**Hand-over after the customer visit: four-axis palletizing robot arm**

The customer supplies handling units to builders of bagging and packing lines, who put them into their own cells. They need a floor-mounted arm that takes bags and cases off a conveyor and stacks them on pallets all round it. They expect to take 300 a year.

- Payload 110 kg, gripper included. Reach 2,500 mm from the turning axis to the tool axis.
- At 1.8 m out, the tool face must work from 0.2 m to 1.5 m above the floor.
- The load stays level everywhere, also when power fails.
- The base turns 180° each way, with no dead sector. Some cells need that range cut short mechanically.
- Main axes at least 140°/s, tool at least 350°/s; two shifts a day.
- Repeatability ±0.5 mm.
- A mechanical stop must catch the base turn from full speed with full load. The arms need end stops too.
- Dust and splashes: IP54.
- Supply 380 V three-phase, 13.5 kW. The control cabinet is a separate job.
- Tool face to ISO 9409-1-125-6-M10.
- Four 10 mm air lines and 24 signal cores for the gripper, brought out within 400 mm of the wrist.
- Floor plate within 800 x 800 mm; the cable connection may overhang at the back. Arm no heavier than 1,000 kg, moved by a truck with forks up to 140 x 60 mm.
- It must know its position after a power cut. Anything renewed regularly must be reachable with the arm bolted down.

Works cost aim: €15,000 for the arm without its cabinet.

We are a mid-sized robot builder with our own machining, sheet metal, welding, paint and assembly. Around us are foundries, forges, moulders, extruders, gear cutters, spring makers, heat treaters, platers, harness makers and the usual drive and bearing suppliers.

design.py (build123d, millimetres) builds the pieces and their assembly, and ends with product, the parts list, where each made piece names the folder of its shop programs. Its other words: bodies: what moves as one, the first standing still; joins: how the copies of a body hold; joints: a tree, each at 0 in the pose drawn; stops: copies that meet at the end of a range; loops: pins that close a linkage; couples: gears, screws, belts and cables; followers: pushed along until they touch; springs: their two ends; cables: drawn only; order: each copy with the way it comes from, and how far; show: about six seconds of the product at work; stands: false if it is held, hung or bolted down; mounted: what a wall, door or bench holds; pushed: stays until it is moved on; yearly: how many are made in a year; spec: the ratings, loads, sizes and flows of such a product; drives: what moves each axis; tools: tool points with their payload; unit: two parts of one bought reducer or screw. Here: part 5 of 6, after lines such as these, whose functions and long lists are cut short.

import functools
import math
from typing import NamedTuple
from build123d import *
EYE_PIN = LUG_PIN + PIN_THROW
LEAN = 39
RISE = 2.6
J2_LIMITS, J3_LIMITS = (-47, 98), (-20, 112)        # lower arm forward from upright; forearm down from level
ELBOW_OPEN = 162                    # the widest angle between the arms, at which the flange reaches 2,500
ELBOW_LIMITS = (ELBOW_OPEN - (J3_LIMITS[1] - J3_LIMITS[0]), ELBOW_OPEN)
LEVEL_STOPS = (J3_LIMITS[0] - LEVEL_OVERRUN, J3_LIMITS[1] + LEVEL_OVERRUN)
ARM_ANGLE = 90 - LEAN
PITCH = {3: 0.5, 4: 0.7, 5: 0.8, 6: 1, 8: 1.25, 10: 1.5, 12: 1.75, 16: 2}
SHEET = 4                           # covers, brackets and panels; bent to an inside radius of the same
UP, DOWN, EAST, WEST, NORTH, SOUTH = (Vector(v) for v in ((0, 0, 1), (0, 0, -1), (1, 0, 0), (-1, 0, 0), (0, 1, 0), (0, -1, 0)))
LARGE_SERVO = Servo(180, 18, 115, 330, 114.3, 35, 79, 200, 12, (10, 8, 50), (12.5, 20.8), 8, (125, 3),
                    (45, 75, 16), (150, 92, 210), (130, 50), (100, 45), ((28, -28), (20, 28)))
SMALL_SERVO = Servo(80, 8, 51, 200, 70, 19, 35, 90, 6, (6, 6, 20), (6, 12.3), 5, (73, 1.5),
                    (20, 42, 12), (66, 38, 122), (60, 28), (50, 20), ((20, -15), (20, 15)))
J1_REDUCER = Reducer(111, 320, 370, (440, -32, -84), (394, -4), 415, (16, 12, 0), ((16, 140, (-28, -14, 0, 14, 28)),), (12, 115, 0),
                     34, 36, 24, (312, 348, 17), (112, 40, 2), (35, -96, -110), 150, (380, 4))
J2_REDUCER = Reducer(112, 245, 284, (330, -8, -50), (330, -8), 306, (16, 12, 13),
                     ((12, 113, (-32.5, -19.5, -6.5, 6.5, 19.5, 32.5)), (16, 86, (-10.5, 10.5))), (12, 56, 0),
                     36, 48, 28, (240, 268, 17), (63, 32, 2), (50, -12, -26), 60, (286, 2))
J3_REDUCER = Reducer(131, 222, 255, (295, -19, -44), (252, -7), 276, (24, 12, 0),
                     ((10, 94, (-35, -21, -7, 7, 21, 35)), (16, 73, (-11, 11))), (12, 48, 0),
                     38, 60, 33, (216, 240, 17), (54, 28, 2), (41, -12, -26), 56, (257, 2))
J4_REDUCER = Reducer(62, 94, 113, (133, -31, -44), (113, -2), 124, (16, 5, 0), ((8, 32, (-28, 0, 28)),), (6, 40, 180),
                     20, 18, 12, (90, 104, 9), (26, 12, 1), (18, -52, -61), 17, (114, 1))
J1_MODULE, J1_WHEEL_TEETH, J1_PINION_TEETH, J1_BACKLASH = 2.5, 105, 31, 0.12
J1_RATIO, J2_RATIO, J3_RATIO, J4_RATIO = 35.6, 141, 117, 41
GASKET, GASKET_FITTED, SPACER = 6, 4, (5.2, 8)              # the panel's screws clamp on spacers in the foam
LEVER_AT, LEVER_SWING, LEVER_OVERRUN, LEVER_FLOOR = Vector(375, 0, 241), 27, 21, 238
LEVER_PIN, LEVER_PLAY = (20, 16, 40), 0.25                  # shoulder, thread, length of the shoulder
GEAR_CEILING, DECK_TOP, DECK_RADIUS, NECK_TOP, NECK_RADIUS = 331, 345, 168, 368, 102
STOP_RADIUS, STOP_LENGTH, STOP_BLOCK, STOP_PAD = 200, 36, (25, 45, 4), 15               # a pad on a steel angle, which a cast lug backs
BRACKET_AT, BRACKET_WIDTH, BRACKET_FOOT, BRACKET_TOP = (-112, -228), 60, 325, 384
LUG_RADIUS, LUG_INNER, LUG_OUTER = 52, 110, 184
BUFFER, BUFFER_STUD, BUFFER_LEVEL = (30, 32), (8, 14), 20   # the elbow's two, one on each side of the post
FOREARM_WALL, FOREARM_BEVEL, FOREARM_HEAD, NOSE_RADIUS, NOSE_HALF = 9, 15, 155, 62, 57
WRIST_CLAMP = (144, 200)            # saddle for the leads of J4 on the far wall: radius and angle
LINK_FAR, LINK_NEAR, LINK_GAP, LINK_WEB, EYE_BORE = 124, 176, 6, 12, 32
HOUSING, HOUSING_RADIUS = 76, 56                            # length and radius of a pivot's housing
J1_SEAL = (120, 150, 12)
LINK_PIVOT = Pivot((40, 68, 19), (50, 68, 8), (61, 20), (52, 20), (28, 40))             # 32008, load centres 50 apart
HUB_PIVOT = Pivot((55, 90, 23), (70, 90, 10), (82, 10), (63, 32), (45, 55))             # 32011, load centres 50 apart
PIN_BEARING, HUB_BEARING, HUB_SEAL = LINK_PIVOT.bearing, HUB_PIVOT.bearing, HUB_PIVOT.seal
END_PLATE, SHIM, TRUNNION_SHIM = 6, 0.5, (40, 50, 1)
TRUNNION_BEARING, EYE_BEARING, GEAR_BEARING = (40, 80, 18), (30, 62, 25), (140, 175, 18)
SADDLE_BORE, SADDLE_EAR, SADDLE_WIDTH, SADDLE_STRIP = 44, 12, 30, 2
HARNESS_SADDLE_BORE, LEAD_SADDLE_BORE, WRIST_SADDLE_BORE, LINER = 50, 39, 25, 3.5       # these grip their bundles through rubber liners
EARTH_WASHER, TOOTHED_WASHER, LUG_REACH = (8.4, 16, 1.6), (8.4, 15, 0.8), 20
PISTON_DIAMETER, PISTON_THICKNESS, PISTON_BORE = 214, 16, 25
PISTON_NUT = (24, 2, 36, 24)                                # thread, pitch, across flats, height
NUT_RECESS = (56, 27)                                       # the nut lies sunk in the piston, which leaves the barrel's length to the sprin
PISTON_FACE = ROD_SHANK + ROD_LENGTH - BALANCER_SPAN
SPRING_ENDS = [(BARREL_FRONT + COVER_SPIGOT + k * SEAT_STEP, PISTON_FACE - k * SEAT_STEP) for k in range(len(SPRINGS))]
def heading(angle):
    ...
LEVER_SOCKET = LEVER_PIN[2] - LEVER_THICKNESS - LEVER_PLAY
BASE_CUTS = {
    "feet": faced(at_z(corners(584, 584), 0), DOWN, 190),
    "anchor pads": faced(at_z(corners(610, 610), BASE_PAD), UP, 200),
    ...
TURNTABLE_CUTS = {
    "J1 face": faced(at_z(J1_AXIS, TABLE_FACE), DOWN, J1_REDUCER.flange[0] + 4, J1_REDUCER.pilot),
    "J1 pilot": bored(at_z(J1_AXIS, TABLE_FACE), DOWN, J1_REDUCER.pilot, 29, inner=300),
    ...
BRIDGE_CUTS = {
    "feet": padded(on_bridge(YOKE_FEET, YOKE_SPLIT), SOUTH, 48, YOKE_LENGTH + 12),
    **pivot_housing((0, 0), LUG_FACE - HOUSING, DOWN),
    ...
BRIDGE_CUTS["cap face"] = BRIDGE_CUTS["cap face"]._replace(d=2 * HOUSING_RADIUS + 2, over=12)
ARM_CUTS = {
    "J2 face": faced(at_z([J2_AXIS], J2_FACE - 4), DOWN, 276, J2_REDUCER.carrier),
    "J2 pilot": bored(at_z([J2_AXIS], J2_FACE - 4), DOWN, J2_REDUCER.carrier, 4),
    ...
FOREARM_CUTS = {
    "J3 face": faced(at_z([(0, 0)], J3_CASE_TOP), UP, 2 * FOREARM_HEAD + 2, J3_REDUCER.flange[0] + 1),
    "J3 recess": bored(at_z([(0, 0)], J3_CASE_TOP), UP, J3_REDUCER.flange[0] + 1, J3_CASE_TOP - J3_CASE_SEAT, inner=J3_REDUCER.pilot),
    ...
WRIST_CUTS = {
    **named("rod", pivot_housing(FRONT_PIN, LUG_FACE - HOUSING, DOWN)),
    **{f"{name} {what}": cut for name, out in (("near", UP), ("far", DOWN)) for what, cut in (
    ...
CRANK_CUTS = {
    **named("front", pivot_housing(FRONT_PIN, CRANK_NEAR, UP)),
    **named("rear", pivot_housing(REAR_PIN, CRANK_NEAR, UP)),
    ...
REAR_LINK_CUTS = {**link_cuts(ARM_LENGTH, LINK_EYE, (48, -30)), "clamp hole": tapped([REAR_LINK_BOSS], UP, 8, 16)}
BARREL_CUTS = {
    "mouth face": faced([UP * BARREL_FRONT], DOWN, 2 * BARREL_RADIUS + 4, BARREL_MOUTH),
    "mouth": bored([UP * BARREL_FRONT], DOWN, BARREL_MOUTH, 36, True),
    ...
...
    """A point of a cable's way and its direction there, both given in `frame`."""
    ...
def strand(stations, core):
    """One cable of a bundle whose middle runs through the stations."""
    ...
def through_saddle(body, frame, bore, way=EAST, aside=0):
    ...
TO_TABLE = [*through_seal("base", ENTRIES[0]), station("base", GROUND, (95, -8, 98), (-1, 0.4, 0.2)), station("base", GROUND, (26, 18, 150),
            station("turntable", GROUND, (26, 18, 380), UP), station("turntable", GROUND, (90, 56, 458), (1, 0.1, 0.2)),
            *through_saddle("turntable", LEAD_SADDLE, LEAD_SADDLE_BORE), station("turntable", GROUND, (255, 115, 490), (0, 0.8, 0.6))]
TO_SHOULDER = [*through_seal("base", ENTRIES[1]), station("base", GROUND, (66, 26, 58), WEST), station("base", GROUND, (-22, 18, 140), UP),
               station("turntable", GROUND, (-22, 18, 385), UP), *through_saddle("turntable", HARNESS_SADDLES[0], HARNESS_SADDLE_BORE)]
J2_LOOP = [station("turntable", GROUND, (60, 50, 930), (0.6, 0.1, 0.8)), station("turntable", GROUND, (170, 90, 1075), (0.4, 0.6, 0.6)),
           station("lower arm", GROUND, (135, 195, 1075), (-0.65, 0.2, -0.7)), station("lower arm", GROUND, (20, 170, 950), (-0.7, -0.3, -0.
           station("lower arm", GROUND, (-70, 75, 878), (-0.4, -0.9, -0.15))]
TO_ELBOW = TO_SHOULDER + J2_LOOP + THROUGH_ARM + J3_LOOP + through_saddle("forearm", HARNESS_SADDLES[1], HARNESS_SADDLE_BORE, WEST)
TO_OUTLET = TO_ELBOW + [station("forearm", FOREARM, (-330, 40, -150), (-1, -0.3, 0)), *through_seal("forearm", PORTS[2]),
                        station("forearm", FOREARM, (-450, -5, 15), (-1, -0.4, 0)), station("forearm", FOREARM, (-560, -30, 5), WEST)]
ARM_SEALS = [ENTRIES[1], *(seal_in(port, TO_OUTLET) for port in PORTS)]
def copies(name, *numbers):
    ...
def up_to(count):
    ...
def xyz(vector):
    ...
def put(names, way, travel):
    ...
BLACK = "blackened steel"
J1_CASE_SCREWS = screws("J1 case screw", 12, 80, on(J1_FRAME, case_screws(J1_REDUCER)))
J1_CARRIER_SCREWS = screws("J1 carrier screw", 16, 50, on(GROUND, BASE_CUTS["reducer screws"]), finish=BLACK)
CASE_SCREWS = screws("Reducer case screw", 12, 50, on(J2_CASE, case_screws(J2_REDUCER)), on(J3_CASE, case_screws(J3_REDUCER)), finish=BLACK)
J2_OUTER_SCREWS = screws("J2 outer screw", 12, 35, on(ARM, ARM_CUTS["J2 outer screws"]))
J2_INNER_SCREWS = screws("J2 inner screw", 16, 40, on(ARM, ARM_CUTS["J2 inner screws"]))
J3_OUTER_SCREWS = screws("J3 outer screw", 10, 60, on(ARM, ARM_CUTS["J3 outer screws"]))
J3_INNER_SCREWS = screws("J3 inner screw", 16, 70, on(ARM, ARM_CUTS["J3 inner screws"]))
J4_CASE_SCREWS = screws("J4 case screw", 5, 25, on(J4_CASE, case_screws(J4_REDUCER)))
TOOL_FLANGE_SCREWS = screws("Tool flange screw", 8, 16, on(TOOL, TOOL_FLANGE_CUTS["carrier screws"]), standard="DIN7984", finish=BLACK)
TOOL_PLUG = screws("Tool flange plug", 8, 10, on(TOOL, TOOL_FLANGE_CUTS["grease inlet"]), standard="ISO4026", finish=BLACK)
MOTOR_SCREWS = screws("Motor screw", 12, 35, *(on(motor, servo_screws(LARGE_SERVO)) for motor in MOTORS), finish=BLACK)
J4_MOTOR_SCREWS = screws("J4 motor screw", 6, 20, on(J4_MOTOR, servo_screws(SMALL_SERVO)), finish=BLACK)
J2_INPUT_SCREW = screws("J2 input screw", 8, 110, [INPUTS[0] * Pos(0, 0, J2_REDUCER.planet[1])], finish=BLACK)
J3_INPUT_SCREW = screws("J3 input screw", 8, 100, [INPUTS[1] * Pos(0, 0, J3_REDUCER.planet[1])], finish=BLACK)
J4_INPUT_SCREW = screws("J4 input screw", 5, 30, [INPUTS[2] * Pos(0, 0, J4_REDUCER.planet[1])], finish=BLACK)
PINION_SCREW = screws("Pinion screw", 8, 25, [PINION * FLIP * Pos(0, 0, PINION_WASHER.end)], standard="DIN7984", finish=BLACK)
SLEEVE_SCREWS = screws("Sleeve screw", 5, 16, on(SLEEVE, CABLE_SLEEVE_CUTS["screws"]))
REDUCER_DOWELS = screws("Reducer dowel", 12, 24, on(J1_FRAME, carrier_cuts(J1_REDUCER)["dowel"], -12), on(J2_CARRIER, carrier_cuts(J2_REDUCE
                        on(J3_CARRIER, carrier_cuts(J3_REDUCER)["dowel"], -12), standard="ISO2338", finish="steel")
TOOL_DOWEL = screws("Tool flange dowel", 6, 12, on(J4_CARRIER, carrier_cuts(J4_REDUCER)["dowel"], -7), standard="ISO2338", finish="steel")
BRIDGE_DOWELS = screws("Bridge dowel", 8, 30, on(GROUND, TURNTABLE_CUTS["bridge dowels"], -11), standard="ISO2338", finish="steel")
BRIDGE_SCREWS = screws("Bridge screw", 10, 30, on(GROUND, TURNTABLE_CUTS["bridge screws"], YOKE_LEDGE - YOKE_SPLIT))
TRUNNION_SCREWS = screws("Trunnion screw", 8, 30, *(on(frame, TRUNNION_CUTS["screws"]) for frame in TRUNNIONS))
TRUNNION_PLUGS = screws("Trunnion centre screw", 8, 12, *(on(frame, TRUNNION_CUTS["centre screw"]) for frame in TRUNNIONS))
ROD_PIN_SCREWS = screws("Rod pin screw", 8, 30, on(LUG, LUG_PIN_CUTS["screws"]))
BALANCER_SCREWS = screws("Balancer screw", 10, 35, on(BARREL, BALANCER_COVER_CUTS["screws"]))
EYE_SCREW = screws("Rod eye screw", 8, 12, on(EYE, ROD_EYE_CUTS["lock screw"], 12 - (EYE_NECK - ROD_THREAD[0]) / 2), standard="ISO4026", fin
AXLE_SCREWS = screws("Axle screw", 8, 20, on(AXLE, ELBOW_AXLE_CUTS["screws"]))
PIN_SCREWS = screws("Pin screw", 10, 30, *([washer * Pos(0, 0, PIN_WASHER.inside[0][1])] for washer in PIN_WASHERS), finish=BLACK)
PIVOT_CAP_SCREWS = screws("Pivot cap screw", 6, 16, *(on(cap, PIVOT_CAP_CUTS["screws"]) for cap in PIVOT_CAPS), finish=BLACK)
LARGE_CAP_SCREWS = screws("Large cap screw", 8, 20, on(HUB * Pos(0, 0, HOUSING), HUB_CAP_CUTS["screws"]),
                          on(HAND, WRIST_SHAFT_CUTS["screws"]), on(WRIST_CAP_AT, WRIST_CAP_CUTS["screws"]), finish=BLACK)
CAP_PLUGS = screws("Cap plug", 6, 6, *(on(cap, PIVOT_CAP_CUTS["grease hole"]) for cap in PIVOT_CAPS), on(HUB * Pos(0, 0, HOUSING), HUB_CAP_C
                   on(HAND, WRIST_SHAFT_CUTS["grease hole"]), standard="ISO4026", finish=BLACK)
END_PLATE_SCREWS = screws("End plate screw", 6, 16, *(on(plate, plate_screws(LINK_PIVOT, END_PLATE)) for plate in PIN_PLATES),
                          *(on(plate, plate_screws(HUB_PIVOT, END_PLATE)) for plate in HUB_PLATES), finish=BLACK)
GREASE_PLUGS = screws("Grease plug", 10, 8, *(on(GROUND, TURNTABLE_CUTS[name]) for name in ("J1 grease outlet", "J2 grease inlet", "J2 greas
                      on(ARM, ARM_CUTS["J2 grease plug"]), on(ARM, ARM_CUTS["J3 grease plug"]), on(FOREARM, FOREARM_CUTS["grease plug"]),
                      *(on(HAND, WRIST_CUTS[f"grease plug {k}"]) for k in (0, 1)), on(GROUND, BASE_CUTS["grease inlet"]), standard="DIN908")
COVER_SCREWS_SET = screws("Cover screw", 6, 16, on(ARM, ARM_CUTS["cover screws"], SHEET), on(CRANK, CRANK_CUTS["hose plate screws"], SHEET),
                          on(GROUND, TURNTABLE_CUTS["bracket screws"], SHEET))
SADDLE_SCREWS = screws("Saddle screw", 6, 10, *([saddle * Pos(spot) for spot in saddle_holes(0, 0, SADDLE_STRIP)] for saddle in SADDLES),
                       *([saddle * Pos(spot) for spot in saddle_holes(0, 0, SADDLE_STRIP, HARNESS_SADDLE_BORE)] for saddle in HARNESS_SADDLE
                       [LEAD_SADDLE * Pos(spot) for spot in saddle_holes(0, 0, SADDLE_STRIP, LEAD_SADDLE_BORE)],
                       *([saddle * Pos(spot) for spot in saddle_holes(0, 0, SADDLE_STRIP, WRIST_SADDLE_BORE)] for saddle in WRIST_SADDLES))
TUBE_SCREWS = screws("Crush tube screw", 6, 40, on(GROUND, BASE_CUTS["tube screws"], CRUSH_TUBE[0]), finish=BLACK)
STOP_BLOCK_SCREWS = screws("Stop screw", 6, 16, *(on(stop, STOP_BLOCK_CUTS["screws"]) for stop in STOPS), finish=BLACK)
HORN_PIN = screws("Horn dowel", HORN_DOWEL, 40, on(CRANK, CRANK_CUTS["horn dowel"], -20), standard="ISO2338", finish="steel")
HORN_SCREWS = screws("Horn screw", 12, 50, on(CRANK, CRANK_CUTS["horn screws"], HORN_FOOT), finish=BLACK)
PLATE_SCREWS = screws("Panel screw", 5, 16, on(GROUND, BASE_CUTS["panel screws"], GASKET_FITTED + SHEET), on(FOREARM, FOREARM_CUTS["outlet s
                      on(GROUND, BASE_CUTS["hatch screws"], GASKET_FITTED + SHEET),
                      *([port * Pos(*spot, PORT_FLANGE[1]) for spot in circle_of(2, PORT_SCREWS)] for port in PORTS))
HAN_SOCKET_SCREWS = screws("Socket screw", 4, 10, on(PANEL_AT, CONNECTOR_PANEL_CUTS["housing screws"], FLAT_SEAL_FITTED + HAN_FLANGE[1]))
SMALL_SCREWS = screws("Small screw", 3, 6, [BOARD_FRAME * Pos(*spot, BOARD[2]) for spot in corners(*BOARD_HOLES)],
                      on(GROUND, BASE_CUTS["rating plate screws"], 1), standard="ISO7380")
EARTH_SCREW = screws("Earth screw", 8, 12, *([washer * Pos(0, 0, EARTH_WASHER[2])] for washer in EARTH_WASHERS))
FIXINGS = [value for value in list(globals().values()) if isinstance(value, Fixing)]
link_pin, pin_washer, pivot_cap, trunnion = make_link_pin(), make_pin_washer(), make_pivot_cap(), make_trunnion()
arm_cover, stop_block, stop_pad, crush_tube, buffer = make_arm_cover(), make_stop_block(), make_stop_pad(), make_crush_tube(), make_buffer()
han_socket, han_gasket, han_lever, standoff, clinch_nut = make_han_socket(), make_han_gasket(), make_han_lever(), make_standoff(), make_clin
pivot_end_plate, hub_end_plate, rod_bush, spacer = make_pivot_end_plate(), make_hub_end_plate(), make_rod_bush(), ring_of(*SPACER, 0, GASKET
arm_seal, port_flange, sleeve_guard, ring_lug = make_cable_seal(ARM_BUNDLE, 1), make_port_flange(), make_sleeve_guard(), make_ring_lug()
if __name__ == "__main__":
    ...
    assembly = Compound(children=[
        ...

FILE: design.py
        *[pivot * Pos(0, 0, LINK_GAP) * make_lip_seal(*LINK_PIVOT.seal) for pivot in PIVOTS],  # Pivot seal
        *[place * Pos(0, 0, -SHIM) * make_shim(*LINK_PIVOT.shim) for place in PIN_PLATES],  # Pivot shim
        *[place * pivot_end_plate for place in PIN_PLATES],  # Pivot end plate
        *[place * pivot_cap for place in PIVOT_CAPS],  # Pivot cap
        *[place * pin_washer for place in PIN_WASHERS],  # Pin washer
        # hub of the bell crank
        AXLE * make_elbow_axle(),  # Elbow axle-1
        *[place * make_cone(*HUB_BEARING) for place in HUB_BEARINGS + WRIST_BEARINGS],  # Hub bearing cone
        *[place * make_cup(*HUB_BEARING) for place in HUB_BEARINGS + WRIST_BEARINGS],  # Hub bearing cup
        *[place * Pos(0, 0, -SHIM) * make_shim(*HUB_PIVOT.shim) for place in HUB_PLATES],  # Hub shim
        *[place * hub_end_plate for place in HUB_PLATES],  # Hub end plate
        HUB * make_lip_seal(*HUB_SEAL),  # Hub seal-1
        HUB * Pos(0, 0, HOUSING) * make_hub_cap(),  # Hub cap-1
        # wrist pivot
        HAND * make_wrist_shaft(),  # Wrist shaft-1
        WRIST_SIDES[1] * make_wrist_spacer(),  # Wrist spacer-1
        *[side * Pos(0, 0, NOSE_HALF) * FLIP * make_lip_seal(*HUB_SEAL) for side in WRIST_SIDES],  # Wrist seal
        WRIST_CAP_AT * make_wrist_cap(),  # Wrist cap-1
        # balancer
        BARREL * make_balancer_barrel(),  # Balancer barrel-1
        BARREL * make_balancer_cover(),  # Balancer cover-1
        on(BARREL, BARREL_CUTS["jack hole"])[0] * make_breather(),  # Breather-1
        BARREL * make_guide_tube(),  # Guide tube-1
        *[place * rod_bush for place in ROD_BUSHES],  # Rod bush
        BARREL * Pos(0, 0, GUIDE_TUBE.start + ROD_WIPER[2]) * FLIP * make_lip_seal(*ROD_WIPER),  # Rod wiper-1
        BARREL * Pos(0, 0, SPRING_ENDS[0][0]) * make_outer_spring(),  # Outer spring-1
        BARREL * Pos(0, 0, SPRING_ENDS[1][0]) * make_middle_spring(),  # Middle spring-1
        BARREL * Pos(0, 0, SPRING_ENDS[2][0]) * make_inner_spring(),  # Inner spring-1
        BARREL * Pos(0, 0, PISTON_FACE) * make_piston(),  # Piston-1
        BARREL * Pos(0, 0, PISTON_FACE + PISTON_THICKNESS - NUT_RECESS[1]) * make_nut(*PISTON_NUT),  # Piston nut-1
        ROD * make_balancer_rod(),  # Balancer rod-1
        EYE * make_rod_eye(),  # Rod eye-1
        EYE * Pos(0, 0, -EYE_BEARING[2] / 2) * make_inner_ring(*EYE_BEARING),  # Eye bearing inner ring-1
        EYE * Pos(0, 0, -EYE_BEARING[2] / 2) * make_outer_ring(*EYE_BEARING),  # Eye bearing outer ring-1
        ARM * Pos(EYE_PIN.X, EYE_PIN.Y, LUG_INNER) * make_eye_spacer(),  # Eye spacer-1
        LUG * make_rod_pin(),  # Rod pin-1
        *[place * trunnion for place in TRUNNIONS],  # Trunnion
        *[place * Pos(0, 0, TRUNNION_PIN.start) * make_inner_ring(*TRUNNION_BEARING) for place in TRUNNIONS],  # Trunnion bearing inner ring
        *[place * Pos(0, 0, TRUNNION_PIN.start) * make_outer_ring(*TRUNNION_BEARING) for place in TRUNNIONS],  # Trunnion bearing outer ring
        *[place * Pos(0, 0, -TRUNNION_REACH) * make_shim(*TRUNNION_SHIM) for place in TRUNNIONS],  # Trunnion shim
        # stops, covers and cable ways
        LEVER * make_j1_stop_lever(),  # J1 stop lever-1
        LEVER * Pos(0, 0, -LEVER_SOCKET) * make_shoulder_screw(),  # Lever screw-1
        *[place * crush_tube for place in CRUSH_TUBES],  # Crush tube
        *[place * stop_block for place in STOPS],  # Stop block
        HORN * make_stop_horn(),  # Stop horn-1
        *[place * stop_pad for place in STOPS + LEVEL_PADS],  # Stop pad
        *[place * buffer for place in BUFFERS],  # Elbow buffer
        *[place * arm_cover for place in COVERS],  # Arm cover
        HOSE_PLATE * make_hose_plate(),  # Hose plate-1
        Pos(*BRACKET_AT, BRACKET_FOOT) * Rot(0, 0, 90) * make_hose_bracket(),  # Hose bracket-1
        *[place * make_saddle(SADDLE_BORE) for place in SADDLES],  # Hose saddle
        *[place * clinch_nut for place in CLINCH_NUTS],  # Clinch nut
        LEAD_SADDLE * make_saddle(LEAD_SADDLE_BORE),  # Lead saddle-1
        LEAD_SADDLE * make_liner(LEAD_SADDLE_BORE),  # Lead liner-1
        *[place * make_saddle(HARNESS_SADDLE_BORE) for place in HARNESS_SADDLES],  # Harness saddle
        *[place * make_liner(HARNESS_SADDLE_BORE) for place in HARNESS_SADDLES],  # Harness liner
        *[place * make_saddle(WRIST_SADDLE_BORE) for place in WRIST_SADDLES],  # Wrist saddle
        *[place * make_liner(WRIST_SADDLE_BORE) for place in WRIST_SADDLES],  # Wrist liner
        *[place * port_flange for place in PORTS],  # Port flange
        ENTRIES[0] * make_cable_seal(TABLE_BUNDLE, 1.6),  # Motor cable seal-1
        *[place * arm_seal for place in ARM_SEALS],  # Arm cable seal
        RATING * make_rating_plate(),  # Rating plate-1
        *[place * ring_of(*EARTH_WASHER[:2], 0, EARTH_WASHER[2]) for place in EARTH_WASHERS],  # Earth washer
        *[place * ring_lug for place in EARTH_LUGS],  # Earth lug
        *[place * ring_of(*TOOTHED_WASHER[:2], 0, TOOTHED_WASHER[2]) for place in EARTH_SEATS],  # Toothed washer
        # connector panel, battery hatch and forearm outlet
        BOX * make_panel_gasket(),  # Panel gasket-1
        *[place * spacer for place in SPACERS],  # Panel spacer
        PANEL_AT * make_connector_panel(),  # Connector panel-1
        *[place * Pos(0, 0, -FLAT_SEAL_FITTED) * han_gasket for place in HANS],  # Socket gasket
        *[place * han_socket for place in HANS],  # Cabinet socket
        *[place * Rot(0, 0, turn) * han_lever for place in HANS for turn in (0, 180)],  # Socket latch
        HATCH_SEAT * make_hatch_gasket(),  # Hatch gasket-1
        HATCH_FRAME * make_battery_hatch(),  # Battery hatch-1
        *[place * FLIP * standoff for place in on(HATCH_FRAME, HATCH_CUTS["standoffs"])],  # Standoff
        BOARD_FRAME * make_battery_board(),  # Battery board-1
        PANEL_AT * Pos(*USER_SPOT) * FLIP * make_sealing_washer(*USER_SOCKET[:3]),  # User socket seal-1
        *[PANEL_AT * Pos(*spot, SHEET) * make_sealing_washer(*UNION[:3]) for spot in UNION_SPOTS],  # Air union seal
        OUTLET * make_outlet_plate(),  # Outlet plate-1
        *[place * make_panel_socket(*USER_SOCKET) for place in USER_SOCKETS],  # User socket
        *[place * make_nut(*USER_SOCKET[:3]) for place in USER_NUTS],  # User socket nut
        *[place * make_bulkhead(*UNION) for place in UNIONS],  # Air union
        *[place * make_nut(*UNION[:3]) for place in UNION_NUTS],  # Air union nut
        LEAD_SOCKETS[0] * make_panel_socket(*LEAD_SOCKET),  # Outlet power socket-1
        LEAD_SOCKETS[1] * make_panel_socket(*LEAD_SOCKET),  # Outlet encoder socket-1
        *[place * Pos(0, 0, SHEET) * make_nut(*LEAD_SOCKET[:2], UNION[2]) for place in LEAD_SOCKETS],  # Outlet socket nut
        LEAD_PLUGS[0] * make_plug(LEAD_SOCKET[0]),  # Outlet power plug-1
        LEAD_PLUGS[1] * make_plug(LEAD_SOCKET[0]),  # Outlet encoder plug-1
        # screws, plugs and dowels
        *[seat * make_fixing(*J1_CASE_SCREWS.size) for seat in J1_CASE_SCREWS.seats],  # J1 case screw
        *[seat * make_fixing(*J1_CARRIER_SCREWS.size) for seat in J1_CARRIER_SCREWS.seats],  # J1 carrier screw
        *[seat * make_fixing(*CASE_SCREWS.size) for seat in CASE_SCREWS.seats],  # Reducer case screw
        *[seat * make_fixing(*J2_OUTER_SCREWS.size) for seat in J2_OUTER_SCREWS.seats],  # J2 outer screw
        *[seat * make_fixing(*J2_INNER_SCREWS.size) for seat in J2_INNER_SCREWS.seats],  # J2 inner screw
        *[seat * make_fixing(*J3_OUTER_SCREWS.size) for seat in J3_OUTER_SCREWS.seats],  # J3 outer screw
        *[seat * make_fixing(*J3_INNER_SCREWS.size) for seat in J3_INNER_SCREWS.seats],  # J3 inner screw
        *[seat * make_fixing(*J4_CASE_SCREWS.size) for seat in J4_CASE_SCREWS.seats],  # J4 case screw
        *[seat * make_fixing(*TOOL_FLANGE_SCREWS.size) for seat in TOOL_FLANGE_SCREWS.seats],  # Tool flange screw
        *[seat * make_fixing(*TOOL_PLUG.size) for seat in TOOL_PLUG.seats],  # Tool flange plug
        *[seat * make_fixing(*MOTOR_SCREWS.size) for seat in MOTOR_SCREWS.seats],  # Motor screw
        *[seat * make_fixing(*J4_MOTOR_SCREWS.size) for seat in J4_MOTOR_SCREWS.seats],  # J4 motor screw
        *[seat * make_fixing(*J2_INPUT_SCREW.size) for seat in J2_INPUT_SCREW.seats],  # J2 input screw

        *[seat * make_fixing(*J3_INPUT_SCREW.size) for seat in J3_INPUT_SCREW.seats],  # J3 input screw
        *[seat * make_fixing(*J4_INPUT_SCREW.size) for seat in J4_INPUT_SCREW.seats],  # J4 input screw
        *[seat * make_fixing(*PINION_SCREW.size) for seat in PINION_SCREW.seats],  # Pinion screw
        *[seat * make_fixing(*SLEEVE_SCREWS.size) for seat in SLEEVE_SCREWS.seats],  # Sleeve screw
        *[seat * make_fixing(*REDUCER_DOWELS.size) for seat in REDUCER_DOWELS.seats],  # Reducer dowel
        *[seat * make_fixing(*TOOL_DOWEL.size) for seat in TOOL_DOWEL.seats],  # Tool flange dowel
        *[seat * make_fixing(*BRIDGE_DOWELS.size) for seat in BRIDGE_DOWELS.seats],  # Bridge dowel
        *[seat * make_fixing(*BRIDGE_SCREWS.size) for seat in BRIDGE_SCREWS.seats],  # Bridge screw
        *[seat * make_fixing(*TRUNNION_SCREWS.size) for seat in TRUNNION_SCREWS.seats],  # Trunnion screw
        *[seat * make_fixing(*TRUNNION_PLUGS.size) for seat in TRUNNION_PLUGS.seats],  # Trunnion centre screw
        *[seat * make_fixing(*ROD_PIN_SCREWS.size) for seat in ROD_PIN_SCREWS.seats],  # Rod pin screw
        *[seat * make_fixing(*BALANCER_SCREWS.size) for seat in BALANCER_SCREWS.seats],  # Balancer screw
        *[seat * make_fixing(*EYE_SCREW.size) for seat in EYE_SCREW.seats],  # Rod eye screw
        *[seat * make_fixing(*AXLE_SCREWS.size) for seat in AXLE_SCREWS.seats],  # Axle screw
        *[seat * make_fixing(*PIN_SCREWS.size) for seat in PIN_SCREWS.seats],  # Pin screw
        *[seat * make_fixing(*PIVOT_CAP_SCREWS.size) for seat in PIVOT_CAP_SCREWS.seats],  # Pivot cap screw
        *[seat * make_fixing(*LARGE_CAP_SCREWS.size) for seat in LARGE_CAP_SCREWS.seats],  # Large cap screw
        *[seat * make_fixing(*CAP_PLUGS.size) for seat in CAP_PLUGS.seats],  # Cap plug
        *[seat * make_fixing(*END_PLATE_SCREWS.size) for seat in END_PLATE_SCREWS.seats],  # End plate screw
        *[seat * make_fixing(*GREASE_PLUGS.size) for seat in GREASE_PLUGS.seats],  # Grease plug
        *[seat * make_fixing(*COVER_SCREWS_SET.size) for seat in COVER_SCREWS_SET.seats],  # Cover screw
        *[seat * make_fixing(*SADDLE_SCREWS.size) for seat in SADDLE_SCREWS.seats],  # Saddle screw
        *[seat * make_fixing(*TUBE_SCREWS.size) for seat in TUBE_SCREWS.seats],  # Crush tube screw
        *[seat * make_fixing(*STOP_BLOCK_SCREWS.size) for seat in STOP_BLOCK_SCREWS.seats],  # Stop screw
        *[seat * make_fixing(*HORN_PIN.size) for seat in HORN_PIN.seats],  # Horn dowel
        *[seat * make_fixing(*HORN_SCREWS.size) for seat in HORN_SCREWS.seats],  # Horn screw
        *[seat * make_fixing(*PLATE_SCREWS.size) for seat in PLATE_SCREWS.seats],  # Panel screw
        *[seat * make_fixing(*HAN_SOCKET_SCREWS.size) for seat in HAN_SOCKET_SCREWS.seats],  # Socket screw
        *[seat * make_fixing(*SMALL_SCREWS.size) for seat in SMALL_SCREWS.seats],  # Small screw
        *[seat * make_fixing(*EARTH_SCREW.size) for seat in EARTH_SCREW.seats],  # Earth screw
    ])


# ================================================================ cables and tubes
def cable(d, finish, *stations):
    return {"d": d, "finish": finish, "through": [[body, [round(v, 1) for v in point], xyz(way)] for body, point, way in stations]}


def from_panel(frame, point):
    return station("base", frame, point, DOWN)


def from_han(k, y):
    return from_panel(HANS[k], (0, y, -HAN_INSERT))


def into_plug(body, socket):
    return [station(body, socket, (0, 0, PLUG_LENGTH + 10), DOWN), station(body, socket, (0, 0, PLUG_LENGTH), DOWN)]


def into_outlet(frame, depth):
    return [station("forearm", frame, (52, 6, -depth - 52), WEST), station("forearm", frame, (0, 0, -depth), UP)]


def to_j1(socket):
    return [station("turntable", socket, (70, 0, PLUG_LENGTH + 60), WEST), *into_plug("turntable", socket)]


def to_j2(socket):
    return [station("turntable", socket, (120, 0, 330), WEST), station("turntable", socket, (0, 0, 210), DOWN), *into_plug("turntable", socket)]


def to_j3(socket):
    """Its lead turns back behind the saddle."""
    return [station("forearm", socket, (45, 0, PLUG_LENGTH + 150), WEST), *into_plug("forearm", socket)]


def from_lug(body, lug, way):
    return station(body, lug, (LUG_REACH, 0, 3.5), way)


def wrist_lead(k, aside):
    """From its plug on the outlet plate to the motor's. It flexes over the wrist's cap, between two saddles."""
    return [station("forearm", LEAD_PLUGS[k], (0, 0, PLUG_LENGTH), UP), *through_saddle("forearm", WRIST_SADDLES[0], WRIST_SADDLE_BORE, aside=aside),
            station("wrist", HAND, (0, aside, -190), heading(WRIST_CLAMP[1] - 10)), *through_saddle("wrist", WRIST_SADDLES[1], WRIST_SADDLE_BORE, aside=aside),
            station("wrist", J4_SOCKETS[k], (85, 36, PLUG_LENGTH + 85), (-1, 0, 0.25)), into_plug("wrist", J4_SOCKETS[k])[-1]]


# Supply: the cabinet (3 x 380 V, 25.6 A) holds the breaker, the four servo drives with their overload trips, the 24 V supply and the stop
# circuit, which cuts drives and brakes. Each motor's earth core bonds its link, a 6 mm2 lead tied along the J2 loop bonds the lower arm,
# and the base has an earth screw; all three screws stand on machined seats that are masked for painting, with a toothed washer under the lug.
# Cabinet socket-1, 70 A contacts: J1, J2, J3 on 4G2.5 + 2x1 (17.5 A rated, 46 A peak, 345 V induced at top speed; brake 24 V 1.3 A),
# J4 on 4G1 + 2x0.75 (3 A, 9 A; brake 24 V 0.5 A).
# Cabinet socket-2: four shielded 4-pair cables with 5 V 0.2 A, serial data, the winding's thermistor and the 3.6 V backup for each encoder.
# Battery board: two 3.6 V lithium cells, 0.3 mA in all, on a slack lead to Cabinet socket-2; they are changed at the hatch, with the cabinet on.
# User line: 24 x 0.2 mm2, 24 V 2 A. Air: four 10 mm tubes, 7 bar.
# The harness is crimped and tested on the bench, and drawn in from the base with its ends staggered. The cables of J4 end in sockets on the
# outlet plate, and two short plug-in leads of high-flex cable cross the wrist.
SHEATH = "black rubber"
CABLES = [
    cable(POWER, SHEATH, from_han(0, 40), *strand(TO_TABLE, TABLE_BUNDLE[0]), *to_j1(POWER_SOCKETS[0])),
    cable(SIGNAL, SHEATH, from_han(1, 24), *strand(TO_TABLE, TABLE_BUNDLE[1]), *to_j1(ENCODER_SOCKETS[0])),
    cable(POWER, SHEATH, from_han(0, 14), *strand(TO_TABLE, TABLE_BUNDLE[2]), *to_j2(POWER_SOCKETS[1])),
    cable(SIGNAL, SHEATH, from_han(1, 2), *strand(TO_TABLE, TABLE_BUNDLE[3]), *to_j2(ENCODER_SOCKETS[1])),
    cable(POWER, SHEATH, from_han(0, -40), *strand(TO_ELBOW, ARM_BUNDLE[0]), *to_j3(POWER_SOCKETS[2])),
    cable(SIGNAL, SHEATH, from_han(1, -20), *strand(TO_ELBOW, ARM_BUNDLE[1]), *to_j3(ENCODER_SOCKETS[2])),
    cable(J4_POWER, SHEATH, from_han(0, -14), *strand(TO_OUTLET, ARM_BUNDLE[8]), *into_outlet(LEAD_SOCKETS[0], LEAD_SOCKET[3])),
    cable(SIGNAL, SHEATH, from_han(1, -42), *strand(TO_OUTLET, ARM_BUNDLE[7]), *into_outlet(LEAD_SOCKETS[1], LEAD_SOCKET[3])),
    cable(J4_POWER, SHEATH, *wrist_lead(0, -SIGNAL / 2)),
    cable(SIGNAL, SHEATH, *wrist_lead(1, J4_POWER / 2)),
    cable(USER_LINE, SHEATH, from_panel(USER_SOCKETS[0], (0, 0, -USER_SOCKET[3])), *strand(TO_OUTLET, ARM_BUNDLE[4]), *into_outlet(USER_SOCKETS[1], USER_SOCKET[3])),
    *(cable(AIR, "black plastic", from_panel(UNIONS[k], (0, 0, -UNION[3])), *strand(TO_OUTLET, ARM_BUNDLE[place]), *into_outlet(UNIONS[k + 4], UNION[3]))
      for k, place in enumerate((2, 3, 5, 6))),
    cable(BATTERY_LEAD, SHEATH, station("base", BOARD_FRAME, (*BOARD_PLUG, BOARD[2]), UP), station("base", GROUND, (298, 100, 160), (0, -0.5, 1)),
          station("base", GROUND, (298, -80, 208), SOUTH), station("base", GROUND, (335, -105, 190), (1, 0.5, -0.3)), station("base", HANS[1], (0, 46, -HAN_INSERT), UP)),
    cable(EARTH_LEAD, "green plastic", from_lug("turntable", EARTH_LUGS[0], EAST),
          *strand(TO_ELBOW, (EARTH_LEAD, (0, HARNESS_SADDLE_BORE / 2)))[len(TO_SHOULDER):len(TO_SHOULDER + J2_LOOP)], from_lug("lower arm", EARTH_LUGS[1], WEST)),
]

# ================================================================ pieces
# The aluminium castings are solution treated and aged to T6 before they are machined.
IRON, ALUMINIUM, STEEL, SHAFT_STEEL, PLATE, CAP_ALLOY = "ductile iron", "aluminium A356", "steel C45", "alloy steel 42CrMo4", "structural steel S355", "aluminium 6061-T6"
WEAR_PLATE = "wear steel 450 HB"
WHITE, SATIN_BLACK = "white paint", "#1c1c1e paint"


def threads_of(cuts):
    return [thread(False, cut.d, cut.pitch, xyz(seat.position), xyz(spot - cut.out * cut.depth))
            for cut in cuts.values() if cut.kind == "tap" for spot, seat in zip(cut.spots, cut.seats())]


def made(name, material, finish, cuts=None, shape=None):
    piece = {"folder": name.lower().replace(" ", "_"), "material": material, "finish": finish}
    threads = threads_of(cuts or {}) + (shape.male_threads() if shape else [])
    return {name: {**piece, "threads": threads} if threads else piece}


def bought(name, what, material, finish, grams=None, threads=None):
    piece = {"bought": what, "material": material, "finish": finish, "grams": grams, "threads": threads}
    return {name: {key: value for key, value in piece.items() if value}}


def o_ring(name, bore, cord):
    return {name: {"bought": f"ORING {bore}x{cord}", "material": "rubber NBR"}}


def lip_seal(name, sizes):
    return bought(name, "radial shaft seal DIN 3760 A {}x{}x{} NBR".format(*sizes), "rubber NBR", "black rubber")


def bearing(name, what, parts, grams):
    return {key: value for part in parts for key, value in bought(f"{name} {part}", what, "bearing steel 100Cr6", "steel", grams / 2).items()}


def shim(name, sizes):
    return bought(name, "shim ring DIN 988 {}x{}, thickness picked at assembly".format(*sizes), "steel", "steel")


def lined_saddle(name, bore):
    what = f"two-hole pipe saddle with EPDM liner, for {bore - 2 * LINER:g} mm"
    return {**bought(f"{name} saddle", what, "steel", WHITE), **bought(f"{name} liner", what, "rubber EPDM", "black rubber")}


def plug(name, what, d, grams):
    return bought(name, what, "aluminium", SATIN_BLACK, grams, [thread(False, d, PLUG_PITCH, 5, SOCKET_HEIGHT)])


def panel_socket(name, contacts, sizes, grams):
    return bought(name, f"keyed circular panel socket for rear mounting, IP67, {contacts}", "zinc", "nickel", grams, [thread(True, *sizes[:2], 0, sizes[4])])


def servo_pieces(name, what, servo, grams):
    """`grams`: housing, stator, rotor, each bearing, brake, encoder."""
    sockets = [thread(True, d, PLUG_PITCH, xyz(frame.position), xyz(frame.position + EAST * SOCKET_HEIGHT)) for (d, _), frame in zip(servo.sockets, socket_frames(servo))]
    end = [thread(False, servo.end_screw, PITCH[servo.end_screw], servo.reach, servo.reach - 3 * servo.end_screw)]
    parts = (("housing", "aluminium", SATIN_BLACK, sockets), ("stator", "electrical steel M270-35A", "copper", None), ("rotor", "steel", "steel", end),
             ("bearing", "bearing steel 100Cr6", "steel", None), ("brake", "steel", BLACK, None), ("encoder", "PBT-GF30", "black plastic", None))
    return {key: value for (part, material, finish, threads), mass in zip(parts, grams) for key, value in bought(f"{name} {part}", what, material, finish, mass, threads).items()}


def reducer_pieces(axis, what, reducer, finish, grams):
    """`grams`: case, carrier, each main bearing, each disc, each eccentric shaft, input gear."""
    holes = threads_of(carrier_cuts(reducer)) + threads_of({"sleeve": SLEEVE_THREADS}) * (reducer is J1_REDUCER)
    parts = (("reducer case", IRON, finish, None), ("reducer carrier", IRON, finish, holes), ("main bearing", "bearing steel 100Cr6", "steel", None), ("cycloid disc", "bearing steel 100Cr6", "steel", None),
             ("eccentric shaft", "case-hardening steel 16MnCr5", "steel", None),
             ("centre gear" if reducer is J1_REDUCER else "input gear", "case-hardening steel 16MnCr5", "steel", None),
             ("output seal", "rubber NBR", "black rubber", None))
    return {key: value for (part, material, look, threads), mass in zip(parts, (*grams, None)) for key, value in bought(f"{axis} {part}", what, material, look, mass, threads).items()}


J1_UNIT = f"hollow cycloidal reducer, size RV-320C, {J1_RATIO}:1, 3136 N m, with centre gear and output seal"
HAN = "rectangular connector Han 24B with modular inserts, keyed, bulkhead housing with two latches, 690 V 70 A, earthed"
RINGS, TAPER = ("inner ring", "outer ring"), ("cone", "cup")
PIECES = {
    **made("Base", IRON, WHITE, BASE_CUTS),
    **made("Turntable", IRON, WHITE, TURNTABLE_CUTS),
    **made("Yoke bridge", IRON, WHITE, BRIDGE_CUTS),
    **made("Lower arm", IRON, WHITE, ARM_CUTS),
    **made("Forearm", ALUMINIUM, WHITE, FOREARM_CUTS),
    **made("Wrist housing", ALUMINIUM, WHITE, WRIST_CUTS),
    **made("Bell crank", ALUMINIUM, WHITE, CRANK_CUTS),
    **made("Upper rod", ALUMINIUM, WHITE),
    **made("Rear link", ALUMINIUM, WHITE, REAR_LINK_CUTS),
    **made("Balancer barrel", IRON, WHITE, BARREL_CUTS),
    **made("Balancer cover", STEEL, WHITE),
    **made("Balancer rod", STEEL, "chrome", shape=BALANCER_ROD),
    **made("Rod eye", STEEL, BLACK, ROD_EYE_CUTS),
    **made("Guide tube", STEEL, BLACK),
    **made("Piston", STEEL, BLACK),
    **made("Outer spring", "spring steel", BLACK),
    **made("Middle spring", "spring steel", BLACK),
    **made("Inner spring", "spring steel", BLACK),
    **made("Trunnion", SHAFT_STEEL, WHITE, TRUNNION_CUTS),
    **made("Rod pin", SHAFT_STEEL, WHITE, LUG_PIN_CUTS),
    **made("Eye spacer", STEEL, BLACK),
    **made("Link pin", SHAFT_STEEL, BLACK, LINK_PIN_CUTS),
    **made("Pivot end plate", PLATE, BLACK),
    **made("Hub end plate", PLATE, BLACK),
    **made("Pin washer", STEEL, WHITE),
    **made("Pivot cap", CAP_ALLOY, WHITE, PIVOT_CAP_CUTS),
    **made("Hub cap", CAP_ALLOY, WHITE, HUB_CAP_CUTS),
    **made("Wrist cap", CAP_ALLOY, WHITE),
    **made("Elbow axle", SHAFT_STEEL, WHITE, ELBOW_AXLE_CUTS),
    **made("Wrist shaft", SHAFT_STEEL, WHITE, WRIST_SHAFT_CUTS),
    **made("Wrist spacer", STEEL, BLACK),
    **made("Cable sleeve", STEEL, BLACK),
    **made("J1 pinion", "case-hardening steel 16MnCr5", "steel"),
    **made("Pinion washer", STEEL, BLACK),
    **made("Tool flange", STEEL, BLACK, TOOL_FLANGE_CUTS),
    **made("Stop block", PLATE, BLACK),
    **made("Stop horn", CAP_ALLOY, WHITE),
    **made("J1 stop lever", WEAR_PLATE, BLACK),
    **made("Crush tube", PLATE, BLACK),
    **made("Arm cover", PLATE, WHITE, ARM_COVER_CUTS),
    **made("Hose plate", PLATE, WHITE, HOSE_PLATE_CUTS),
    **made("Hose bracket", PLATE, WHITE),
    **made("Connector panel", PLATE, WHITE, CONNECTOR_PANEL_CUTS),
    **made("Outlet plate", PLATE, WHITE, OUTLET_PLATE_CUTS),
    **made("Panel gasket", "foam", "black rubber"),
    **made("Battery hatch", PLATE, WHITE),
    **made("Hatch gasket", "foam", "black rubber"),
    **made("Rating plate", "aluminium 5052-H32", "aluminium"),
    **made("Battery board", "FR4", "green plastic"),
    **reducer_pieces("J1", J1_UNIT, J1_REDUCER, WHITE, (26000, 26000, 1700, 5800, 1300, 8200)),
    **bought("J1 centre bearing", J1_UNIT, "bearing steel 100Cr6", "steel", 850),
    **reducer_pieces("J2", f"cycloidal reducer, size RV-320E, {J2_RATIO}:1, 3136 N m, with input gear and output seal", J2_REDUCER, SATIN_BLACK, (12500, 14500, 1200, 4700, 1400, 900)),
    **reducer_pieces("J3", f"cycloidal reducer, size RV-380N, {J3_RATIO}:1, 3724 N m, with input gear and output seal", J3_REDUCER, SATIN_BLACK, (11000, 15500, 1100, 5400, 1300, 800)),
    **reducer_pieces("J4", f"cycloidal reducer, size RV-25N, {J4_RATIO}:1, 245 N m, with input gear and output seal", J4_REDUCER, WHITE, (1250, 1350, 120, 280, 100, 110)),
    **servo_pieces("Motor", "AC servo motor 400 V, 4.2 kW continuous, 26.7 N m at 17.5 A, 70 N m peak, wound for 4000 rpm, with shaft seal, 24 V brake, thermistor and absolute encoder",
                   LARGE_SERVO, (7200, 9300, 6200, 290, 2500, 200)),
    **servo_pieces("J4 motor", "AC servo motor 400 V 0.9 kW, 3 N m, 9 N m peak, 4000 rpm, with shaft seal, 24 V brake, thermistor and absolute encoder",
                   SMALL_SERVO, (1200, 1700, 950, 70, 450, 60)),
    **bought("Motor key", "parallel key DIN 6885 A {}x{}x{}".format(*LARGE_SERVO.key), "steel", "steel"),
    **bought("J4 motor key", "parallel key DIN 6885 A {}x{}x{}".format(*SMALL_SERVO.key), "steel", "steel"),
    **plug("Power plug", "keyed circular plug, 6 poles, 46 A", LARGE_SERVO.sockets[0][0], 90),
    **plug("J4 power plug", "keyed circular plug, 6 poles, 13 A", SMALL_SERVO.sockets[0][0], 45),
    **plug("Encoder plug", "keyed circular plug, 10 poles, shielded", LARGE_SERVO.sockets[1][0], 45),
    **plug("Outlet power plug", "keyed circular plug with pins, 6 poles, 13 A", LEAD_SOCKET[0], 45),

    **plug("Outlet encoder plug", "keyed circular plug with pins, 10 poles, shielded", LEAD_SOCKET[0], 45),
    **o_ring("J1 O-ring", *J1_REDUCER.ring),
    **o_ring("J2 O-ring", *J2_REDUCER.ring),
    **o_ring("J3 O-ring", *J3_REDUCER.ring),
    **o_ring("J4 O-ring", *J4_REDUCER.ring),
    **o_ring("Sleeve O-ring", *SLEEVE_RING),
    **o_ring("Motor O-ring", *LARGE_SERVO.ring),
    **o_ring("J4 motor O-ring", *SMALL_SERVO.ring),
    **lip_seal("Sleeve seal", J1_SEAL),
    **lip_seal("Pivot seal", LINK_PIVOT.seal),
    **lip_seal("Hub seal", HUB_SEAL),
    **lip_seal("Wrist seal", HUB_SEAL),
    **bearing("Gear bearing", "ball bearing 61828 C3, 140x175x18", RINGS, 850),
    **bearing("Trunnion bearing", "ball bearing 6208-2RS, 40x80x18", RINGS, 370),
    **bearing("Eye bearing", "sealed spherical roller bearing BS2-2206, 30x62x25", RINGS, 340),
    **bearing("Pivot bearing", "taper roller bearing 32008, 40x68x19", TAPER, 280),
    **bearing("Hub bearing", "taper roller bearing 32011, 55x90x23", TAPER, 560),
    **shim("Pivot shim", LINK_PIVOT.shim),
    **shim("Hub shim", HUB_PIVOT.shim),
    **shim("Trunnion shim", TRUNNION_SHIM),
    **bought("Rod bush", "self-lubricating bronze bush with graphite plugs, {}x{}x{}, E7/r6".format(*ROD_BUSH), "phosphor bronze", "phosphor bronze"),
    **bought("Rod wiper", "metal-cased rod wiper {}x{}x{} NBR".format(*ROD_WIPER), "rubber NBR", "black rubber"),
    **bought("Breather", "breather plug M16 with sintered filter", "brass", "nickel", threads=[thread(True, 16, PITCH[16], 0, -14)]),
    **bought("Piston nut", "all-metal prevailing torque nut ISO 10513 M{}x{}".format(*PISTON_NUT), "steel", "zinc steel",
             threads=[thread(False, *PISTON_NUT[:2], 0, PISTON_NUT[3])]),
    **bought("Stop pad", f"polyurethane buffer pad {STOP_BLOCK[1]}x{STOP_LENGTH}x{STOP_PAD}", "TPU", "#c89a50 plastic"),
    **bought("Lever screw", "shoulder screw ISO 7379 {0}-M{1}x{2}".format(*LEVER_PIN), "alloy steel 42CrMo4", BLACK,
             threads=[thread(True, LEVER_PIN[1], PITCH[LEVER_PIN[1]], 0, -20)]),
    **bought("Elbow buffer", "polyurethane buffer {}x{} with M8 stud".format(*BUFFER), "TPU", "#c89a50 plastic", 35, [thread(True, BUFFER_STUD[0], PITCH[8], 0, -BUFFER_STUD[1])]),
    **bought("Hose saddle", f"two-hole pipe saddle, {SADDLE_BORE} mm", "steel", WHITE),
    **lined_saddle("Lead", LEAD_SADDLE_BORE),
    **lined_saddle("Harness", HARNESS_SADDLE_BORE),
    **lined_saddle("Wrist", WRIST_SADDLE_BORE),
    "Clinch nut": {"bought": "CLINCH M6"},
    **bought("Port flange", "split two-screw flange for a 52 mm cable gland insert", "PA6-GF30", "black plastic"),
    **bought("Sleeve guard", "push-in edge guard for a 110 mm tube", "rubber EPDM", "black rubber"),
    **bought("Earth lug", "ring terminal DIN 46234 8-6", "copper", "tin"),
    **bought("Motor cable seal", "split cable gland insert for 4 cables, 52 mm hole", "rubber EPDM", "black rubber"),
    **bought("Arm cable seal", "split cable gland insert for 9 cables, 52 mm hole", "rubber EPDM", "black rubber"),
    **bought("Cabinet socket", HAN, "aluminium", "grey paint", 420),
    **bought("Socket latch", HAN, "stainless steel 304", "dark grey paint", 25),
    **panel_socket("User socket", "24 crimp contacts", USER_SOCKET, 60),
    **panel_socket("Outlet power socket", "6 crimp contacts, 630 V 13 A", LEAD_SOCKET, 40),
    **panel_socket("Outlet encoder socket", "10 crimp contacts, shielded", LEAD_SOCKET, 40),
    **bought("Outlet socket nut", "panel nut M20x1.5", "brass", "nickel", threads=[thread(False, *LEAD_SOCKET[:2], 0, 5)]),
    **bought("User socket nut", "panel nut M28x1", "brass", "nickel", threads=[thread(False, *USER_SOCKET[:2], 0, 5)]),
    **bought("Air union", "push-in bulkhead union for 10 mm tube", "brass", "nickel", 50, [thread(True, *UNION[:2], 0, -UNION[3])]),
    **bought("Air union nut", "bulkhead nut M20x1", "brass", "nickel", threads=[thread(False, *UNION[:2], 0, 5)]),
    **bought("Standoff", f"blind self-clinching standoff, M3, {STANDOFF} long", "steel", "zinc steel", threads=[thread(False, 3, PITCH[3], STANDOFF, STANDOFF - 6)]),
    **bought("Panel spacer", "spacer sleeve {}x{}x{}".format(*SPACER, GASKET_FITTED), "steel", "zinc steel"),
    **bought("Socket gasket", "flat gasket for a Han 24B bulkhead housing", "rubber NBR", "black rubber"),
    **bought("User socket seal", f"flat sealing washer {USER_SOCKET[0]}x{USER_SOCKET[2]} NBR", "rubber NBR", "black rubber"),
    **bought("Air union seal", f"flat sealing washer {UNION[0]}x{UNION[2]} NBR", "rubber NBR", "black rubber"),
    "Earth washer": {"bought": "ISO7089 M8"},
    **bought("Toothed washer", "toothed lock washer DIN 6798 A 8.4", "spring steel", "zinc steel"),
    **{fixing.name: fixing.piece() for fixing in FIXINGS},
}


# ================================================================ what moves as one
def one(*names):
    return [f"{name}-1" for name in names]


def case_side(axis):
    return one(f"{axis} reducer case", f"{axis} output seal") + copies(f"{axis} main bearing", 1, 2)


def carrier_side(axis):
    return one(f"{axis} reducer carrier") + copies(f"{axis} cycloid disc", 1, 2) + copies(f"{axis} eccentric shaft", up_to(3))


def motor_body(k, name="Motor"):
    return [f"{name} {part}-{k}" for part in ("housing", "stator", "brake", "encoder")] + copies(f"{name} bearing", 2 * k - 1, 2 * k)


def motor_side(k):
    return motor_body(k) + [f"{name}-{k}" for name in ("Motor O-ring", "Power plug", "Encoder plug")] + MOTOR_SCREWS.copies(k - 1)


def housing_side(k):
    return [f"Pivot seal-{k}", f"Pivot cap-{k}", *copies("Pivot bearing cup", 2 * k - 1, 2 * k), *PIVOT_CAP_SCREWS.copies(k - 1), *CAP_PLUGS.copies(k - 1)]


def link_side(k):
    return [f"{name}-{k}" for name in ("Link pin", "Pivot shim", "Pivot end plate", "Pin washer", "Pin screw")] + \
        copies("Pivot bearing cone", 2 * k - 1, 2 * k) + END_PLATE_SCREWS.copies(k - 1)


def hub_plate(k):
    return [f"Hub shim-{k}", f"Hub end plate-{k}", *END_PLATE_SCREWS.copies(k + 3)]


def port_side(k):
    return [f"Arm cable seal-{k + 1}", f"Port flange-{k}", *PLATE_SCREWS.copies(k + 2)]


def harness_saddle(k):
    return [f"Harness saddle-{k}", f"Harness liner-{k}"]


def wrist_saddle(k):
    return [f"Wrist saddle-{k}", f"Wrist liner-{k}"]


def earth_point(k):
    return [f"Toothed washer-{k + 1}", f"Earth lug-{k}", f"Earth washer-{k + 1}"]


SPRING_COPIES = one("Outer spring", "Middle spring", "Inner spring")
OUTLET_SOCKETS, OUTLET_PLUGS = (one(f"Outlet power {part}", f"Outlet encoder {part}") for part in ("socket", "plug"))
BODIES = {
    "base": one("Base"),
    "turntable": [*one("Turntable", "Yoke bridge", "J1 O-ring", "J2 O-ring", "Gear bearing outer ring", "Sleeve seal", "Hose bracket", "Lead saddle", "Lead liner"),
                  *case_side("J1"), *copies("Trunnion shim", 1, 2), *earth_point(1), *EARTH_SCREW.copies(1),
                  *case_side("J2"), *motor_side(1), *motor_side(2), *housing_side(1), *copies("Trunnion", 1, 2), *copies("Trunnion bearing inner ring", 1, 2),
                  *copies("Stop block", 1, 2), *copies("Stop pad", 1, 2), *harness_saddle(1), *J1_CASE_SCREWS.copies(), *CASE_SCREWS.copies(0),
                  *BRIDGE_DOWELS.copies(), *BRIDGE_SCREWS.copies(), *TRUNNION_SCREWS.copies(), *TRUNNION_PLUGS.copies(), *GREASE_PLUGS.copies(0, 1, 2),
                  *COVER_SCREWS_SET.copies(2), *SADDLE_SCREWS.copies(4, 6), *STOP_BLOCK_SCREWS.copies()],
    "lower arm": [*one("Lower arm", "Elbow axle", "Rod pin", "Eye spacer", "Eye bearing inner ring"), *copies("Elbow buffer", 1, 2), *carrier_side("J2"),
                  *carrier_side("J3"), *copies("Hub bearing cone", 1, 2), *copies("Arm cover", 1, 2), *copies("Hose saddle", 1, 2), *port_side(1), *port_side(2),
                  *copies("Clinch nut", up_to(4)), *hub_plate(1), *earth_point(2), *EARTH_SCREW.copies(2),
                  *J2_OUTER_SCREWS.copies(), *J2_INNER_SCREWS.copies(), *J3_OUTER_SCREWS.copies(), *J3_INNER_SCREWS.copies(), *REDUCER_DOWELS.copies(1, 2),
                  *AXLE_SCREWS.copies(), *ROD_PIN_SCREWS.copies(), *GREASE_PLUGS.copies(3, 4), *COVER_SCREWS_SET.copies(0), *SADDLE_SCREWS.copies(0, 1)],
    "forearm": [*one("Forearm", "J3 O-ring", "Outlet plate"), *case_side("J3"), *motor_side(3), *copies("Hub bearing cup", 3, 4), *copies("Wrist seal", 1, 2),
                *port_side(3), *harness_saddle(2), *wrist_saddle(1), *copies("Clinch nut", 9, 10), *SADDLE_SCREWS.copies(5, 7),
                "User socket-2", "User socket nut-2", *copies("Air union", range(5, 9)), *copies("Air union nut", range(5, 9)),
                *OUTLET_SOCKETS, *copies("Outlet socket nut", 1, 2), *OUTLET_PLUGS, *CASE_SCREWS.copies(1), *GREASE_PLUGS.copies(5), *PLATE_SCREWS.copies(1)],
    "wrist": [*one("Wrist housing", "Wrist shaft", "Wrist spacer", "Wrist cap", "J4 O-ring", "J4 motor O-ring", "J4 power plug"), "Encoder plug-4", *case_side("J4"),
              *motor_body(1, "J4 motor"), *housing_side(2), *copies("Hub bearing cone", 3, 4), *hub_plate(2), *wrist_saddle(2), *J4_CASE_SCREWS.copies(),
              *copies("Stop pad", 4, 5), *J4_MOTOR_SCREWS.copies(), *LARGE_CAP_SCREWS.copies(1, 2), *CAP_PLUGS.copies(5), *GREASE_PLUGS.copies(6, 7), *SADDLE_SCREWS.copies(8)],
    "flange": [*one("Tool flange", "Tool flange dowel"), *carrier_side("J4"), *TOOL_FLANGE_SCREWS.copies(), *TOOL_PLUG.copies()],
    "bell crank": [*one("Bell crank", "Hub seal", "Hub cap", "Hose plate"), *housing_side(3), *housing_side(4), *copies("Hub bearing cup", 1, 2),
                   *copies("Hose saddle", 3, 4), *copies("Clinch nut", range(5, 9)), "Stop horn-1", "Stop pad-3", *HORN_PIN.copies(), *HORN_SCREWS.copies(),
                   *LARGE_CAP_SCREWS.copies(0), *CAP_PLUGS.copies(4), *COVER_SCREWS_SET.copies(1), *SADDLE_SCREWS.copies(2, 3)],
    "rear link": ["Rear link-1", *link_side(1), *link_side(4)],
    "upper rod": ["Upper rod-1", *link_side(2), *link_side(3)],
    "barrel": [*one("Balancer barrel", "Balancer cover", "Guide tube", "Rod wiper", "Breather"), *copies("Rod bush", 1, 2), *SPRING_COPIES,
               *copies("Trunnion bearing outer ring", 1, 2), *BALANCER_SCREWS.copies()],
    "balancer rod": one("Balancer rod", "Piston", "Piston nut", "Rod eye", "Rod eye screw", "Eye bearing outer ring"),
    "stop lever": one("J1 stop lever"),
    "centre gear": one("J1 centre gear", "Gear bearing inner ring"),
    "J1 rotor": one("Motor rotor", "Motor key", "J1 pinion", "Pinion washer", "Pinion screw"),
    "J2 rotor": ["Motor rotor-2", "Motor key-2", *one("J2 input gear", "J2 input screw")],
    "J3 rotor": ["Motor rotor-3", "Motor key-3", *one("J3 input gear", "J3 input screw")],
    "J4 rotor": one("J4 motor rotor", "J4 motor key", "J4 input gear", "J4 input screw"),
}


def pressed(names, into):
    return [[name, into, "press"] for name in names]


# The faces between the reducers' carriers and the base, lower arm and tool flange take liquid gasket, which holds nothing and is left out
JOINS = [
    *(join for k, housing in enumerate(one("Yoke bridge", "Wrist housing", "Bell crank", "Bell crank"), 1)
      for join in pressed([f"Pivot seal-{k}", *copies("Pivot bearing cup", 2 * k - 1, 2 * k)], housing)),
    *pressed(["Hub seal-1", *copies("Hub bearing cup", 1, 2), *HORN_PIN.copies()], "Bell crank-1"),
    *pressed(copies("Wrist seal", 1, 2) + copies("Hub bearing cup", 3, 4), "Forearm-1"),
    *pressed(copies("Link pin", 1, 4), "Rear link-1"),
    *pressed(copies("Link pin", 2, 3), "Upper rod-1"),
    *pressed(one("Sleeve seal") + BRIDGE_DOWELS.copies(), "Turntable-1"),
    *pressed(one("Gear bearing inner ring"), "J1 centre gear-1"),
    *pressed(copies("Trunnion bearing outer ring", 1, 2), "Balancer barrel-1"),
    *pressed(one("Eye bearing outer ring"), "Rod eye-1"),
    *pressed(one("Guide tube"), "Balancer cover-1"),
    *pressed(["Rod wiper-1", *copies("Rod bush", 1, 2)], "Guide tube-1"),
    *([dowel, into, "press"] for dowel, into in zip(REDUCER_DOWELS.copies() + TOOL_DOWEL.copies(), one(*(f"J{k} reducer carrier" for k in up_to(4))))),
    *pressed(copies("Arm cable seal", 2, 3), "Lower arm-1"),
    *pressed(["Arm cable seal-4"], "Forearm-1"),
    *pressed(one("Motor cable seal", "Arm cable seal"), "Base-1"),
    *pressed(copies("Sleeve guard", 1, 2), "Cable sleeve-1"),
    *pressed(copies("Standoff", up_to(4)), "Battery hatch-1"),
    *(join for k, sheet in enumerate(copies("Arm cover", 1, 2) + copies("Hose plate", 1, 1) + one("Outlet plate"), 1)
      for join in pressed(copies("Clinch nut", 2 * k - 1, 2 * k), sheet)),
    *([f"Stop pad-{k}", seat, "glue"] for k, seat in enumerate(copies("Stop block", 1, 2) + one("Stop horn", "Wrist housing", "Wrist housing"), 1)),
]

# ================================================================ axes
ELBOW_ANGLE = ARM_ANGLE + RISE
WRIST_STOPS = [round(-stop - RISE, 1) for stop in LEVEL_STOPS]      # the wrist stays level, so its pivot turns back by what the forearm tilts
J1_TOTAL = J1_RATIO * J1_WHEEL_TEETH / J1_PINION_TEETH
GEARING = 0.8                                       # efficiency of a reducer
LARGE_TORQUE, SMALL_TORQUE = (26.7, 70), (3, 9)


def hinge(name, parent, body, frame, way=None, **more):
    return {"name": name, "type": "hinge", "on": parent, "moves": body, "at": xyz(frame.position), "axis": xyz(way or way_of(frame)), **more}


def loop(first, second, frame):
    return {"between": [first, second], "at": xyz(frame.position), "axis": xyz(SOUTH)}


def drive(joint, motor, torque, ratio, speed, limits):
    """The motor's torque after the gearing, or what the reducer bears if that is less."""
    rated, peak = (min(round(t * ratio * GEARING, -1), limit) for t, limit in zip(torque, limits))
    return {"joint": joint, "by": [motor.format("stator"), motor.format("rotor")], "rated": rated, "peak": peak, "speed": speed, "brake": True}


def along_barrel(z):
    return xyz((BARREL * Pos(0, 0, z)).position)


JOINTS = [
    hinge("J1", "base", "turntable", J1_FRAME, UP, range=[-180, 180]),
    # With the elbow held, J2 tilts the forearm too, and the stops against the level end its run
    hinge("J2", "turntable", "lower arm", J2_CASE, range=[limit + LEAN for limit in J2_LIMITS],
          after={"J3": round(90 + J2_LIMITS[1] - J3_LIMITS[1] - ELBOW_ANGLE, 1)}),
    hinge("J3", "lower arm", "forearm", J3_CASE, NORTH, range=[round(limit - ELBOW_ANGLE, 1) for limit in ELBOW_LIMITS],
          after={"J2": ELBOW_OPEN + J3_LIMITS[0] - ARM_ANGLE}),
    hinge("wrist pivot", "forearm", "wrist", HAND, range=sorted(WRIST_STOPS)),
    hinge("J4", "wrist", "flange", J4_CASE, UP, range=[-360, 360]),
    hinge("crank hub", "lower arm", "bell crank", HUB * Pos(0, 0, HOUSING / 2)),
    hinge("link foot", "turntable", "rear link", PIVOT_BEARINGS[0], SOUTH),
    hinge("rod head", "bell crank", "upper rod", PIVOT_BEARINGS[4]),
    hinge("trunnions", "turntable", "barrel", BARREL, SOUTH),
    {"name": "balancer stroke", "type": "slide", "on": "barrel", "moves": "balancer rod", "at": along_barrel(SPRING_ENDS[-1][0]), "axis": xyz(way_of(BARREL)),
     "range": [-127, 78]},
    hinge("J1 stop", "base", "stop lever", LEVER, range=[-LEVER_SWING, LEVER_SWING]),
    hinge("centre gear", "turntable", "centre gear", Pos(0, 0, GEAR_CEILING)),
    hinge("J1 rotor", "turntable", "J1 rotor", MOTORS[0], UP),
    hinge("J2 rotor", "turntable", "J2 rotor", MOTORS[1]),
    hinge("J3 rotor", "forearm", "J3 rotor", MOTORS[2]),
    hinge("J4 rotor", "wrist", "J4 rotor", J4_MOTOR, UP),
]


# ================================================================ order of assembly
def group(name, *steps):
    return {"group": name, "steps": list(steps)}


def first(*names):
    return {"put": list(names)}


def reducer_group(axis, frame, inner, *more):
    return group(f"{axis} reducer", first(*case_side(axis), *carrier_side(axis), *inner), put(f"{axis} O-ring-1", -way_of(frame), 130), *more)


def motor_group(axis, frame, k, name="Motor", *more):
    return group(f"{axis} motor", first(*motor_body(k, name), f"{name} rotor-{k}"), put(f"{name} key-{k}", frame.x_axis.direction, 20),
                 put(f"{name} O-ring-{k}", way_of(frame), 90), *more)


def taper(name, k):
    return [f"{name} cup-{k}", f"{name} cone-{k}"]
